Research and clinical laboratories keep, mix, heat, freeze and spin small liquid samples, thousands a week. They need a disposable 1.5 mL microcentrifuge tube with a conical bottom and a closure. Spun solids and the last drop must gather where a pipette can reach them. The user must see the liquid and write on the tube. The closure must stay with its own sample and work with one gloved thumb. Outsides are wiped with ethanol or dilute bleach. Nothing may taint the sample.

We mould laboratory and medical plastics. Injection, blow and compression moulding, extrusion, welding, printing, automated assembly and a toolroom are in house. Suppliers offer the usual resins, rubbers, films, closures and metal parts.

| Need | Target or limit |
|---|---|
| Volume made | 20 million a year |
| Price ex works, bagged | €0.01 at most |
| Contents, shut | 1.5 mL at least |
| Holes it hangs in | 11.0 mm (rotor) to 11.6 mm (rack), 13.5 mm apart side by side |
| Mouth rim to bottom, for existing ware | 39 to 40.6 mm |
| Heating-block wells | 17 to 18° included |
| Clear mouth for pipettes | 8 mm at least |
| Empty mass | 1.2 g at most |
| Spin, full | 15,000 g, the rotors' top speed |
| Storage; steam sterilising | −80 °C; 121 °C for 15 min, open |
| Boiling, shut | 100 °C for 10 min without popping open |
| Thumb force | 35 N to open, 50 N to shut, at most |
| Openings | 30 without breaking |
| Volume marks | 0.1, 0.5, 1.0 and 1.5 mL, within 5% |
| Writing area on the side | 8 × 15 mm at least |

The designer's answer:

## What the racks and rotors already decide

The 11.0 mm rotor hole caps the body, and the 11.6 mm rack hole sets the least flange that still hangs. I take a barrel of 10.8 mm and a collar of 12.9 mm over its rounded edge. The collar overlaps the rack hole by (12.9 − 11.6)/2 = 0.65 mm a side when centred, still 0.25 mm with the barrel against the hole's edge, and leaves 0.6 mm between centred neighbours at 13.5 mm pitch. The rim stands 39.5 mm above the tip.

The cone tapers from 10.4 mm at 20 mm up to 5.3 mm at 3.6 mm up. That is 2 × atan(2.55/16.4) = 17.7° included, inside the wells' range. The tip is rounded outside and in, so the last drop collects on a floor about 0.5 mm across.

## The loads

- **Spin.** A full tube weighs 1.07 + 1.5 = 2.57 g. At 15,000 g it loads its seat with 0.00257 × 9.81 × 15,000 = 378 N.
- **Boiling.** Vapour and warmed air reach about 1.3 bar over outside. On a 9 mm bore that lifts the cap with 0.13 × 63.6 = 8 N.
- **Thumb.** 35 N to open and 50 N to shut.

## Choices weighed

| Choice | Option | At the brief's limits | Result |
|---|---|---|---|
| Closure | Screw cap and gasket | 60 million pieces a year to make and assemble; two hands | Loses on price and use |
| | Loose push-in cap | 40 million pieces; caps get swapped | Loses |
| | Cap on a strap, moulded with the tube | 20 million pieces, no assembly | **Taken** |
| Material | Polystyrene | Softens near 100 °C | Fails in steam |
| | Polycarbonate | Bears steam, but cracks as a thin folding hinge | Loses |
| | Polypropylene | Bears steam, ethanol and bleach; folds well | **Taken** |
| Wall | 1.0 mm all round | Holds about 1.42 mL | Fails |
| | About 0.85 mm barrel, 0.8 mm cone | Holds 1.55 mL under the plug | **Taken** |
| Catch | Plain plug | Friction alone, which fades as the plastic creeps | Loses |
| | Barb 0.3 mm a side | Throat must stretch 0.6/8.4 = 7% off its core | Won't strip safely |
| | Step 0.1 mm a side | Stretches 0.2/8.8 = 2.3% | **Taken** |

The one-cent price settles the closure: one shot gives tube, hinge, cap and seal.

## A seal that also latches

The cap carries a hollow plug that reaches 3.3 mm into the mouth. A bead of 9.15 mm runs round its end. The mouth narrows to a throat of 8.8 mm, then opens by a 25° shoulder to the 9.0 mm bore. The bead squeezes through the throat by 0.35 mm on the diameter and stays 0.15 mm tight in the bore. That unbroken band is the seal. The shoulder bears on the bead's flank and draws the cap's skirt down onto the collar, which is the stop.

The plug's wall is 0.6 mm at the waist, and its hollow widens towards the end so that the lip stays springy.

The cap swings in on an arc. Turning about the middle of the web, the front of the plug reaches the rim 0.4 mm off centre, with its edge 4.6 mm from the axis. A straight 8.8 mm mouth has a radius of 4.4 mm and would stop it. A rounded lead-in opens the rim to 10.2 mm and catches it.

The cap's outline runs out to a thumb tab 3.5 mm past the collar. Three ribs under it carry the thumb's push to the plug.

## Folding without cracking

The strap is 4 mm wide. Two stiff legs taper from 0.9 to 0.6 mm, and the web between them thins to 0.35 mm at its middle. Shut, it stands as a loop of 1.5 mm outer radius. At the web's middle the surface strain is 0.175/1.325 = 13%, which polypropylene bears when its chains run across the fold line. A strap 1.0 mm thick in the same loop would see 0.5/1.0 = 50%.

## One shot, filled through the hinge

| Piece | Material | Process |
|---|---|---|
| Tube, with its half of the strap | Medical polypropylene, translucent tint | Injection moulding |
| Cap, with its half of the strap | The same melt | The same shot |

These are two sides of one moulding and meet in the middle of the web. With 32 cavities and a 10 s cycle the tool gives 11,520 an hour, so 20 million take about 1,740 hours.

The process asks for these shapes:

- **Moulded open.** The collar's underside, the strap's outer face and the cap's top lie in one plane. Plug and mouth point the same way, so everything draws along one axis.
- **Gate at the strap's root.** A gate at the tip would fill the barrel more evenly, but leave its scar where the tube sits in a well. From either gate the melt runs along the web, which lines up its chains. The strap gate's price is a side load on the core pin and a weld line on the tab's side of the mouth.
- **Thin cap.** It fills through 0.35 mm, so its plate is 1.0 mm, cored from below inside a skirt.
- **Small undercuts.** The throat strips off its core at 2.3%. The bead is 0.4 mm wider than the plug's waist and strips at 0.4/9.15 = 4.4%, once the pin inside the plug has drawn back.
- **Unsplit cavity.** The outside is drafted. A 0.1 mm ring step marks the joint of a tip insert, which vents the last air.
- **Marks in the steel.** The writing panel is etched and stands 0.05 mm proud. The volume dashes stand 0.1 mm over the bare wall and ramp off above, so they strip over 0.05 mm at most. Neither needs printing.

Surfaces that touch the sample are polished, and no release agent is used. That the resin and its colour give nothing off into the sample isn't shown yet; extracts must be tested before release.

## From resin to first closing

Only resin, colour and bags are bought. The bags come printed with a warning: "Spin only in rotors whose pockets support the tube's wall or cone. Never spin a tube hung by its collar alone." Blend, mould, eject, cut off the runner, sample for leaks and wall thickness, then bag the tubes open. The user makes the first fold.

## Check against the brief

| Target | Verdict |
|---|---|
| 20 million a year | Met on the cycle assumed above |
| €0.01 | Not costed; one shot, no assembly, no printing on the tube and thin walls serve it, but resin, machine time, tool and bags have still to be priced |
| 1.5 mL shut | Met: 1.55 mL up to the plug's end |
| Holes 11.0 to 11.6 mm, 13.5 mm apart | Met: 10.87 mm over the raised dashes, 12.9 mm at the collar |
| 39 to 40.6 mm | Met: 39.5 mm |
| Wells 17 to 18° | Met: 17.7° |
| Mouth 8 mm | Met: 8.8 mm at the throat |
| 1.2 g | Met: 1.07 g |
| 15,000 g | **Missed if hung by the collar alone**; to be tested in pockets that support the wall or cone |
| −80 °C; 121 °C | To be tested; the strap must not be worked while frozen |
| Boiling shut | To be tested |
| 35 N open, 50 N shut | To be tested; estimates are 28 and 42 N |
| 30 openings | To be tested |
| Marks within 5% | Met: worst is the 0.1 mL mark, at 0.102 mL |
| Writing 8 × 15 mm | Met: 9.2 × 17.8 mm, though two 3 mm dashes stand in it |

The weak spots, of which the first four stay open:

- **Spin.** I estimate 22 MPa at the collar's root for each 100 N hung there. The full 378 N would give 83 MPa, and polypropylene yields near 30. The rotor's hole clears the barrel by only 0.1 mm a side, which keeps the root radius down to 0.2 mm. So the miss stays: the bags forbid spinning tubes hung by the collar alone, and before release full tubes must hold at 15,000 g in pockets that support the wall or cone. A warning doesn't meet the brief, though. Either the barrel must slim and the collar's root grow until it bears 378 N, or the buyer must confirm that all the rotors have such pockets; that answer isn't in yet.
- **Long boiling.** The snap should hold about 17 N at 100 °C against 8 N. If the squeeze creeps away, that falls to about 8 N, which leaves no margin. How far it creeps in the brief's 10 minutes must be worked out and tested; if that far, the throat's step must deepen or a cap clip be added, which isn't in the model yet.
- **Thumb force.** A rougher sum with a rigid hinge gives 43 N to open and 61 N to shut, both over the limit. First shots must settle which sum holds; if it's this one, the bead must be slimmed and its hold in boiling worked out afresh.
- **Gate.** Core shift and the weld line need checks on concentricity, leaks and spin.
- **Length.** Shut, the tube is 20.6 mm over loop and tab. Tubes in file, hinge to tab, foul each other at a closer pitch.
- **Reading and standing.** The dashes carry no numbers, and the round tip can't stand on a bench.

design.py (build123d, millimetres) builds the pieces and their assembly, and ends with product, the parts list, where each made piece names the folder of its shop programs. Its other words: bodies: what moves as one, the first standing still; joints: a tree, each at 0 in the pose drawn; holds_by: the pair that keeps a setting, or hand, or load; flexible: thin and springy; stops: copies that meet at the end of a range; order: each copy with the way it comes from, and how far; show: about six seconds of the product at work; stands: false if it is held, hung or bolted down; tube: a soft hose that may be pinched shut; flexes: a piece that bends as the hinge; yearly: how many are made in a year; spec: the ratings, loads, sizes and flows of such a product; turn: leaves its place by turning.

FILE: design.py
import math

from build123d import *


# Tube and cap are ONE moulding, shot open in one tool and folded shut. So that the cap can swing
# and its bead can press, it is drawn as the two sides of its living hinge, which meet mid-web

# Outside; the length and the diameters of barrel and collar are "tube 1.5", for rotor and rack holes of 11.0 to 11.6
RIM_Z = 39.5
BARREL_D = 10.8
SHOULDER_D, SHOULDER_Z, SHOULDER_R = 10.4, 20, 10
STEP_D, STEP_Z, STEP_W = 5.3, 3.6, 0.1
TIP_R, TIP_DRAFT = 2, 5
COLLAR_D, COLLAR_H = 13, 1.4
EDGE_R, LIP_R, EDGE_DRAFT = 0.3, 0.4, 6
NECK_Z = RIM_Z - COLLAR_H
NECK_R = 0.2  # the collar's root, as large as a rotor's hole leaves room for

# Inside
BORE_D, BORE_DRAFT = 9, 0.5
CONE_WALL, FLOOR, CUP_R = 0.8, 1, 1.4
LEAD_W, LEAD_H, LEAD_R = 0.7, 1.3, 4.5  # wide enough to catch the plug as it swings in
THROAT_D, CATCH = 8.8, 25  # the mouth is narrower than the bore; the bead snaps under the shoulder between them
SEAT_DEPTH = 2.9

# Writing panel, and the scale: one column of dashes up the middle of the front
FRONT = -90
PANEL_Z, PANEL_W = 20.3, 9.2
FROST = 0.05  # the panel's grain is etched into the steel and stands proud; drawn smooth
RELIEF, RAMP = 0.1, 0.5  # a dash's height over the bare wall, and its run-out
MARKS = {0.1: (8.7, 1.5), 0.5: (19.1, 3), 1.0: (27.3, 3), 1.5: (35.3, 3)}  # mL: its level in the bore, and the dash's length
SIDE_MARK_TURN, SIDE_MARK_L = 52, 1  # the 0.1 mL level has a second dash, toward the tab
HAIRLINE, HAIRLINE_H = 0.02, 0.3  # the 0.5 mL level runs on round the cone as a faint ridge

# Cap
CAP_H, TAB_X = 1.9, 10
TAB_R = 4  # the outline from above
PLATE = 1
CEILING = 0.8  # the plate inside the plug
SKIRT, CORE_R, CAP_DRAFT = 1, 0.2, 1  # the underside is cored inside a skirt, which lands on the collar
RIBS, RIB_W, RIB_PITCH = 3, 0.7, 1.8  # carry the thumb's push from the tab to the plug
PLUG_D, WAIST_D, PLUG_WALL = 8.85, 8.75, 0.6
FLARE, NOSE_R = 0.25, 0.1  # the hollow widens under the bead, so that the lip stays springy
BEAD_D, BEAD_R = 9.15, 0.4  # the seal and catch: 0.15 tight in the bore, 0.35 through the throat

# Strap: two tapered legs, and between them the web that bends
STRAP_W = 4
ROOT, LEG, WEB = 1, 0.6, 0.35
LOOP_X, LOOP_R = 9.1, 1.5
FOLD_H = (COLLAR_H + CAP_H) / 2
HINGE = (-LOOP_X - LOOP_R + WEB / 2, 0, NECK_Z + FOLD_H)
HALF_FLAT = LOOP_X + math.pi / 2 * (LOOP_R - WEB / 2)  # from the axis to mid-web, unfolded


def tan(degrees):
    return math.tan(math.radians(degrees))


def corners(section, height):
    """The corners of a half section at this height, off the axis."""
    return section.vertices().filter_by(lambda v: v.X > 0 and abs(v.Y - height) < 1e-6)


def radius(z):
    """The outside's radius on the cone or the barrel."""
    end_d, end_z = (STEP_D, STEP_Z) if z < SHOULDER_Z else (BARREL_D, NECK_Z)
    return (SHOULDER_D + (end_d - SHOULDER_D) * (z - SHOULDER_Z) / (end_z - SHOULDER_Z)) / 2


def mark(z, length, middle=FRONT):
    """A dash of the scale, engraved in the steel, so it stands proud. Its crest is the level; above that it is a ramp, so that it draws."""
    span = math.degrees(length / radius(z))
    section = [(-RELIEF, z - 2 * RELIEF), (RELIEF, z), (-RELIEF, z + 2 * RAMP)]
    with BuildPart() as dash:
        with BuildSketch(Plane.XZ.rotated((0, 0, middle - span / 2))):
            Polygon([(radius(level) + proud, level) for proud, level in section], align=None)
        revolve(revolution_arc=span)
    return dash.part


def hairline(z):
    """A soft ridge round the cone, flatter than the cone's own slope, so it is no undercut."""
    section = [(-HAIRLINE, z - HAIRLINE_H), (HAIRLINE, z), (-HAIRLINE, z + HAIRLINE_H), (-RELIEF, z)]
    with BuildPart() as ridge:
        with BuildSketch(Plane.XZ):
            Polygon([(radius(level) + proud, level) for proud, level in section], align=None)
        revolve()
    return ridge.part


def panel():
    """The writing patch on the front, bevelled below and at its sides. It runs up to the collar, so it is no undercut."""
    with BuildPart() as patch:
        with BuildSketch(Plane.XZ):
            Polygon((radius(PANEL_Z) - FROST, PANEL_Z - FROST), (radius(PANEL_Z) + FROST, PANEL_Z + FROST),
                    (BARREL_D / 2 + FROST, NECK_Z), (BARREL_D / 2 - FROST, NECK_Z), align=None)
        revolve(revolution_arc=-180)
        Box(PANEL_W, COLLAR_D, 2 * RIM_Z, mode=Mode.INTERSECT)
    return patch.part


def bore():
    """The room for the sample, under the lead-in, the throat and the shoulder that holds the bead down."""
    seat_z = RIM_Z - SEAT_DEPTH + BEAD_R * tan(CATCH / 2)
    throat_z = seat_z + (BORE_D - THROAT_D) / 2 / tan(CATCH)
    mouth = THROAT_D / 2 + (RIM_Z - LEAD_H - throat_z) * tan(BORE_DRAFT)
    slope = (SHOULDER_D - STEP_D) / 2 / (SHOULDER_Z - STEP_Z)
    knee = BORE_D / 2 - (seat_z - SHOULDER_Z) * tan(BORE_DRAFT)
    knee_z = SHOULDER_Z - (SHOULDER_D / 2 - CONE_WALL - knee) / slope
    with BuildPart() as room:
        with BuildSketch(Plane.XZ) as half:
            Polygon((0, FLOOR), (knee - (knee_z - FLOOR) * slope, FLOOR), (knee, knee_z), (BORE_D / 2, seat_z), (THROAT_D / 2, throat_z),
                    (mouth, RIM_Z - LEAD_H), (THROAT_D / 2 + LEAD_W, RIM_Z), (0, RIM_Z), align=None)
            fillet(corners(half, FLOOR), CUP_R)
            fillet(corners(half, knee_z), SHOULDER_R)
            fillet(corners(half, seat_z) + corners(half, throat_z), EDGE_R)
            fillet(corners(half, RIM_Z - LEAD_H), LEAD_R)
        revolve()
    return room.part


def half_strap(flat):
    """One leg and half of the web, toward -x, its outer face starting on z = 0."""
    start, lean = COLLAR_D / 2 - 2 * LIP_R, 0 if flat else FOLD_H - LOOP_R
    with BuildPart() as strap:
        with BuildSketch(Plane.XZ):
            with BuildLine():
                leg = Polyline((-LOOP_X, lean), (-COLLAR_D / 2, 0), (-start, 0), (-start, ROOT), (-LOOP_X, lean + LEG))
                if flat:
                    Polyline(leg @ 0, (-HALF_FLAT, 0), (-HALF_FLAT, WEB))
                    TangentArc((-HALF_FLAT, WEB), leg @ 1, tangent=(1, 0))
                else:
                    middle = Line((-LOOP_X - LOOP_R, FOLD_H), (-LOOP_X - LOOP_R + WEB, FOLD_H))
                    TangentArc(middle @ 0, leg @ 0, tangent=(0, -1))
                    TangentArc(middle @ 1, leg @ 1, tangent=(0, -1))
            make_face()
        extrude(amount=STRAP_W / 2, both=True)
    return strap.part


def make_tube(flat=False):
    """The vessel, its tip at the origin; flat: with the strap as moulded."""
    tip = STEP_D / 2 - STEP_W
    with BuildPart() as tube:
        with BuildSketch(Plane.XZ) as half:
            Polygon((0, 0), (tip - STEP_Z * tan(TIP_DRAFT), 0), (tip, STEP_Z), (STEP_D / 2, STEP_Z),
                    (SHOULDER_D / 2, SHOULDER_Z), (BARREL_D / 2, NECK_Z), (COLLAR_D / 2, NECK_Z),
                    (COLLAR_D / 2 - COLLAR_H * tan(EDGE_DRAFT), RIM_Z), (0, RIM_Z), align=None)
            fillet(corners(half, 0), TIP_R)
            fillet(corners(half, SHOULDER_Z), SHOULDER_R)
            fillet(corners(half, NECK_Z).sort_by(Axis.X)[0], NECK_R)
            fillet(corners(half, NECK_Z).sort_by(Axis.X)[-1], EDGE_R)
            fillet(corners(half, RIM_Z), LIP_R)
        revolve()
        add(panel())
        add([mark(z, length) for z, length in MARKS.values()])
        add(mark(MARKS[0.1][0], SIDE_MARK_L, FRONT + SIDE_MARK_TURN))
        add(hairline(MARKS[0.5][0]))
        add(half_strap(flat).moved(Pos(Z=NECK_Z)))
        add(bore(), mode=Mode.SUBTRACT)
    return tube.part


def make_cap(flat=False):
    """The cap on its back, plug up and tab toward +x; flat: with the strap as moulded."""
    touch = math.degrees(math.acos((COLLAR_D / 2 - TAB_R) / (TAB_X - TAB_R)))
    with BuildPart() as cap:
        with BuildSketch() as outline:
            with BuildLine():
                back = CenterArc((0, 0), COLLAR_D / 2, touch, 360 - 2 * touch)
                tab = CenterArc((TAB_X - TAB_R, 0), TAB_R, -touch, 2 * touch)
                Line(back @ 1, tab @ 0)
                Line(tab @ 1, back @ 0)
            make_face()
        extrude(amount=CAP_H, taper=EDGE_DRAFT)
        fillet(cap.edges().filter_by(Plane.XY), EDGE_R)
        with BuildSketch(Plane.XY.offset(CAP_H)) as pockets:
            add(outline.sketch)
            offset(amount=-SKIRT)
            Circle(PLUG_D / 2, mode=Mode.SUBTRACT)
            with Locations((TAB_X / 2, 0)), GridLocations(0, RIB_PITCH, 1, RIBS):
                Rectangle(TAB_X, RIB_W, mode=Mode.SUBTRACT)
            fillet(pockets.vertices(), EDGE_R)
        extrude(amount=PLATE - CAP_H, taper=CAP_DRAFT, mode=Mode.SUBTRACT)
        fillet(cap.edges().filter_by(lambda e: abs(e.center().Z - PLATE) < 1e-6), CORE_R)
        add(half_strap(flat))
        with BuildSketch(Plane.XZ) as plug:
            with BuildLine():
                bead = CenterArc((BEAD_D / 2 - BEAD_R, CAP_H + SEAT_DEPTH), BEAD_R, -CATCH, CATCH + 90)
                flank, nose = bead @ 0, bead @ 1
                waist_z = flank.Y - (flank.X - WAIST_D / 2) / tan(CATCH)
                Polyline(nose, (0, nose.Y), (0, CAP_H), (PLUG_D / 2, CAP_H), (WAIST_D / 2, waist_z), flank)
            make_face()
            fillet(corners(plug, waist_z), PLUG_WALL)
        revolve()
        with BuildSketch(Plane.XZ) as hollow:
            inside = WAIST_D / 2 - PLUG_WALL
            Polygon((0, CEILING), (inside - (waist_z - CEILING) * tan(CAP_DRAFT), CEILING), (inside, waist_z),
                    (inside + FLARE, nose.Y), (0, nose.Y), align=None)
            fillet(corners(hollow, CEILING), LIP_R)
        revolve(mode=Mode.SUBTRACT)
        fillet(cap.faces().sort_by(Axis.Z)[-1].inner_wires()[0].edges(), NOSE_R)
    return cap.part


if __name__ == "__main__":
    assembly = Compound(children=[
        Location() * make_tube(),  # Tube-1
        Location((0, 0, RIM_Z + CAP_H), (180, 0, 0)) * make_cap(),  # Cap-1
    ])

# set: the strap leaves the tool flat and is sold so; its fold is the user's first closing
RESIN = {"material": "PP medical", "finish": "translucent #e8608a plastic", "set": True}
SNAP = ["Cap-1", "Tube-1"]
BY_CAP = {"joint": "lid", "grip": "Cap-1", "hold": "Tube-1", "by": [SNAP], "source": "worked"}
BY_COLLAR = {"grip": "Tube-1", "at": [0, -COLLAR_D / 2, RIM_Z - COLLAR_H / 2], "by": [], "source": "worked"}
product = {
    "name": "Conical microcentrifuge tube, 1.5 mL",
    "yearly": 20_000_000,
    # One piece, so no join. The cap's walls are 1 or less; what flexes is the web, and the plug as it passes the throat
    "pieces": {"Tube": {"folder": "tube", **RESIN}, "Cap": {"folder": "cap", "flexible": True, **RESIN}},
    "bodies": {"tube": ["Tube-1"], "cap": ["Cap-1"]},
    "joints": [{"name": "lid", "type": "hinge", "on": "tube", "moves": "cap", "at": HINGE, "axis": [0, -1, 0],
                "range": [0, 180], "flexes": "Cap-1", "holds_by": SNAP}],
    "stops": [{"joint": "lid", "at": 0, "between": SNAP}],
    # Nothing is assembled: the cap is already on its strap, and is only swung shut
    "order": [{"put": ["Tube-1"]},
              {"put": ["Cap-1"], "turn": {"at": HINGE, "axis": [0, -1, 0], "angle": 90}, "from": [0, 0, 1], "travel": 1}],
    "show": [{"move": {"lid": 20}, "seconds": 1}, {"move": {"lid": 130}, "seconds": 2},
             {"move": {"lid": 20}, "seconds": 2}, {"move": {"lid": 0}, "seconds": 1}],
    "stands": False,
    "spec": {
        "size": [LOOP_X + LOOP_R + TAB_X, COLLAR_D, RIM_Z + CAP_H], "grams": 1.07,
        "mates": [["Tube-1", "tube 1.5"]],
        "wetted": ["Tube-1", "Cap-1"], "meets": ["water", "ethanol", "bleach", "autoclave"],  # autoclaved with the cap open
        "range_c": [-80, 121], "rcf": 15000,
        "acts": [
            {"act": "lift", "mate": "bench", **BY_COLLAR, "curve": [[0, 0.01], [50, 0.01]]},
            # The bead bears outward with 60 N when shut and 145 N in the throat; a straight pull of 60 N frees it, 17 N at 100 C
            {"act": "snap cap open", "from": 0, "to": 150, "at": [TAB_X - 2 * EDGE_R, 0, RIM_Z], **BY_CAP,
             "curve": [[0, 0], [0.3, 22], [1, 28], [2, 19], [4, 10], [6, 5], [10, 1], [18, -0.2], [100, 0], [150, 0.1]]},
            {"act": "snap cap close", "from": 150, "to": 0, "at": [0, 0, RIM_Z + CAP_H], **BY_CAP,
             "curve": [[150, -0.2], [100, 0], [18, 0.4], [10, 10], [7, 22], [5, 42], [3, 34], [2, 23], [0.5, -17], [0, 40]]},
            {"act": "tube into hole", "mate": "tube 1.5 hole", **BY_COLLAR, "curve": [[NECK_Z, -0.01], [0, -0.01]]},
            {"act": "tube from hole", "mate": "tube 1.5 hole", **BY_COLLAR, "curve": [[0, 0.01], [NECK_Z, 0.01]]},
        ],
    },
}
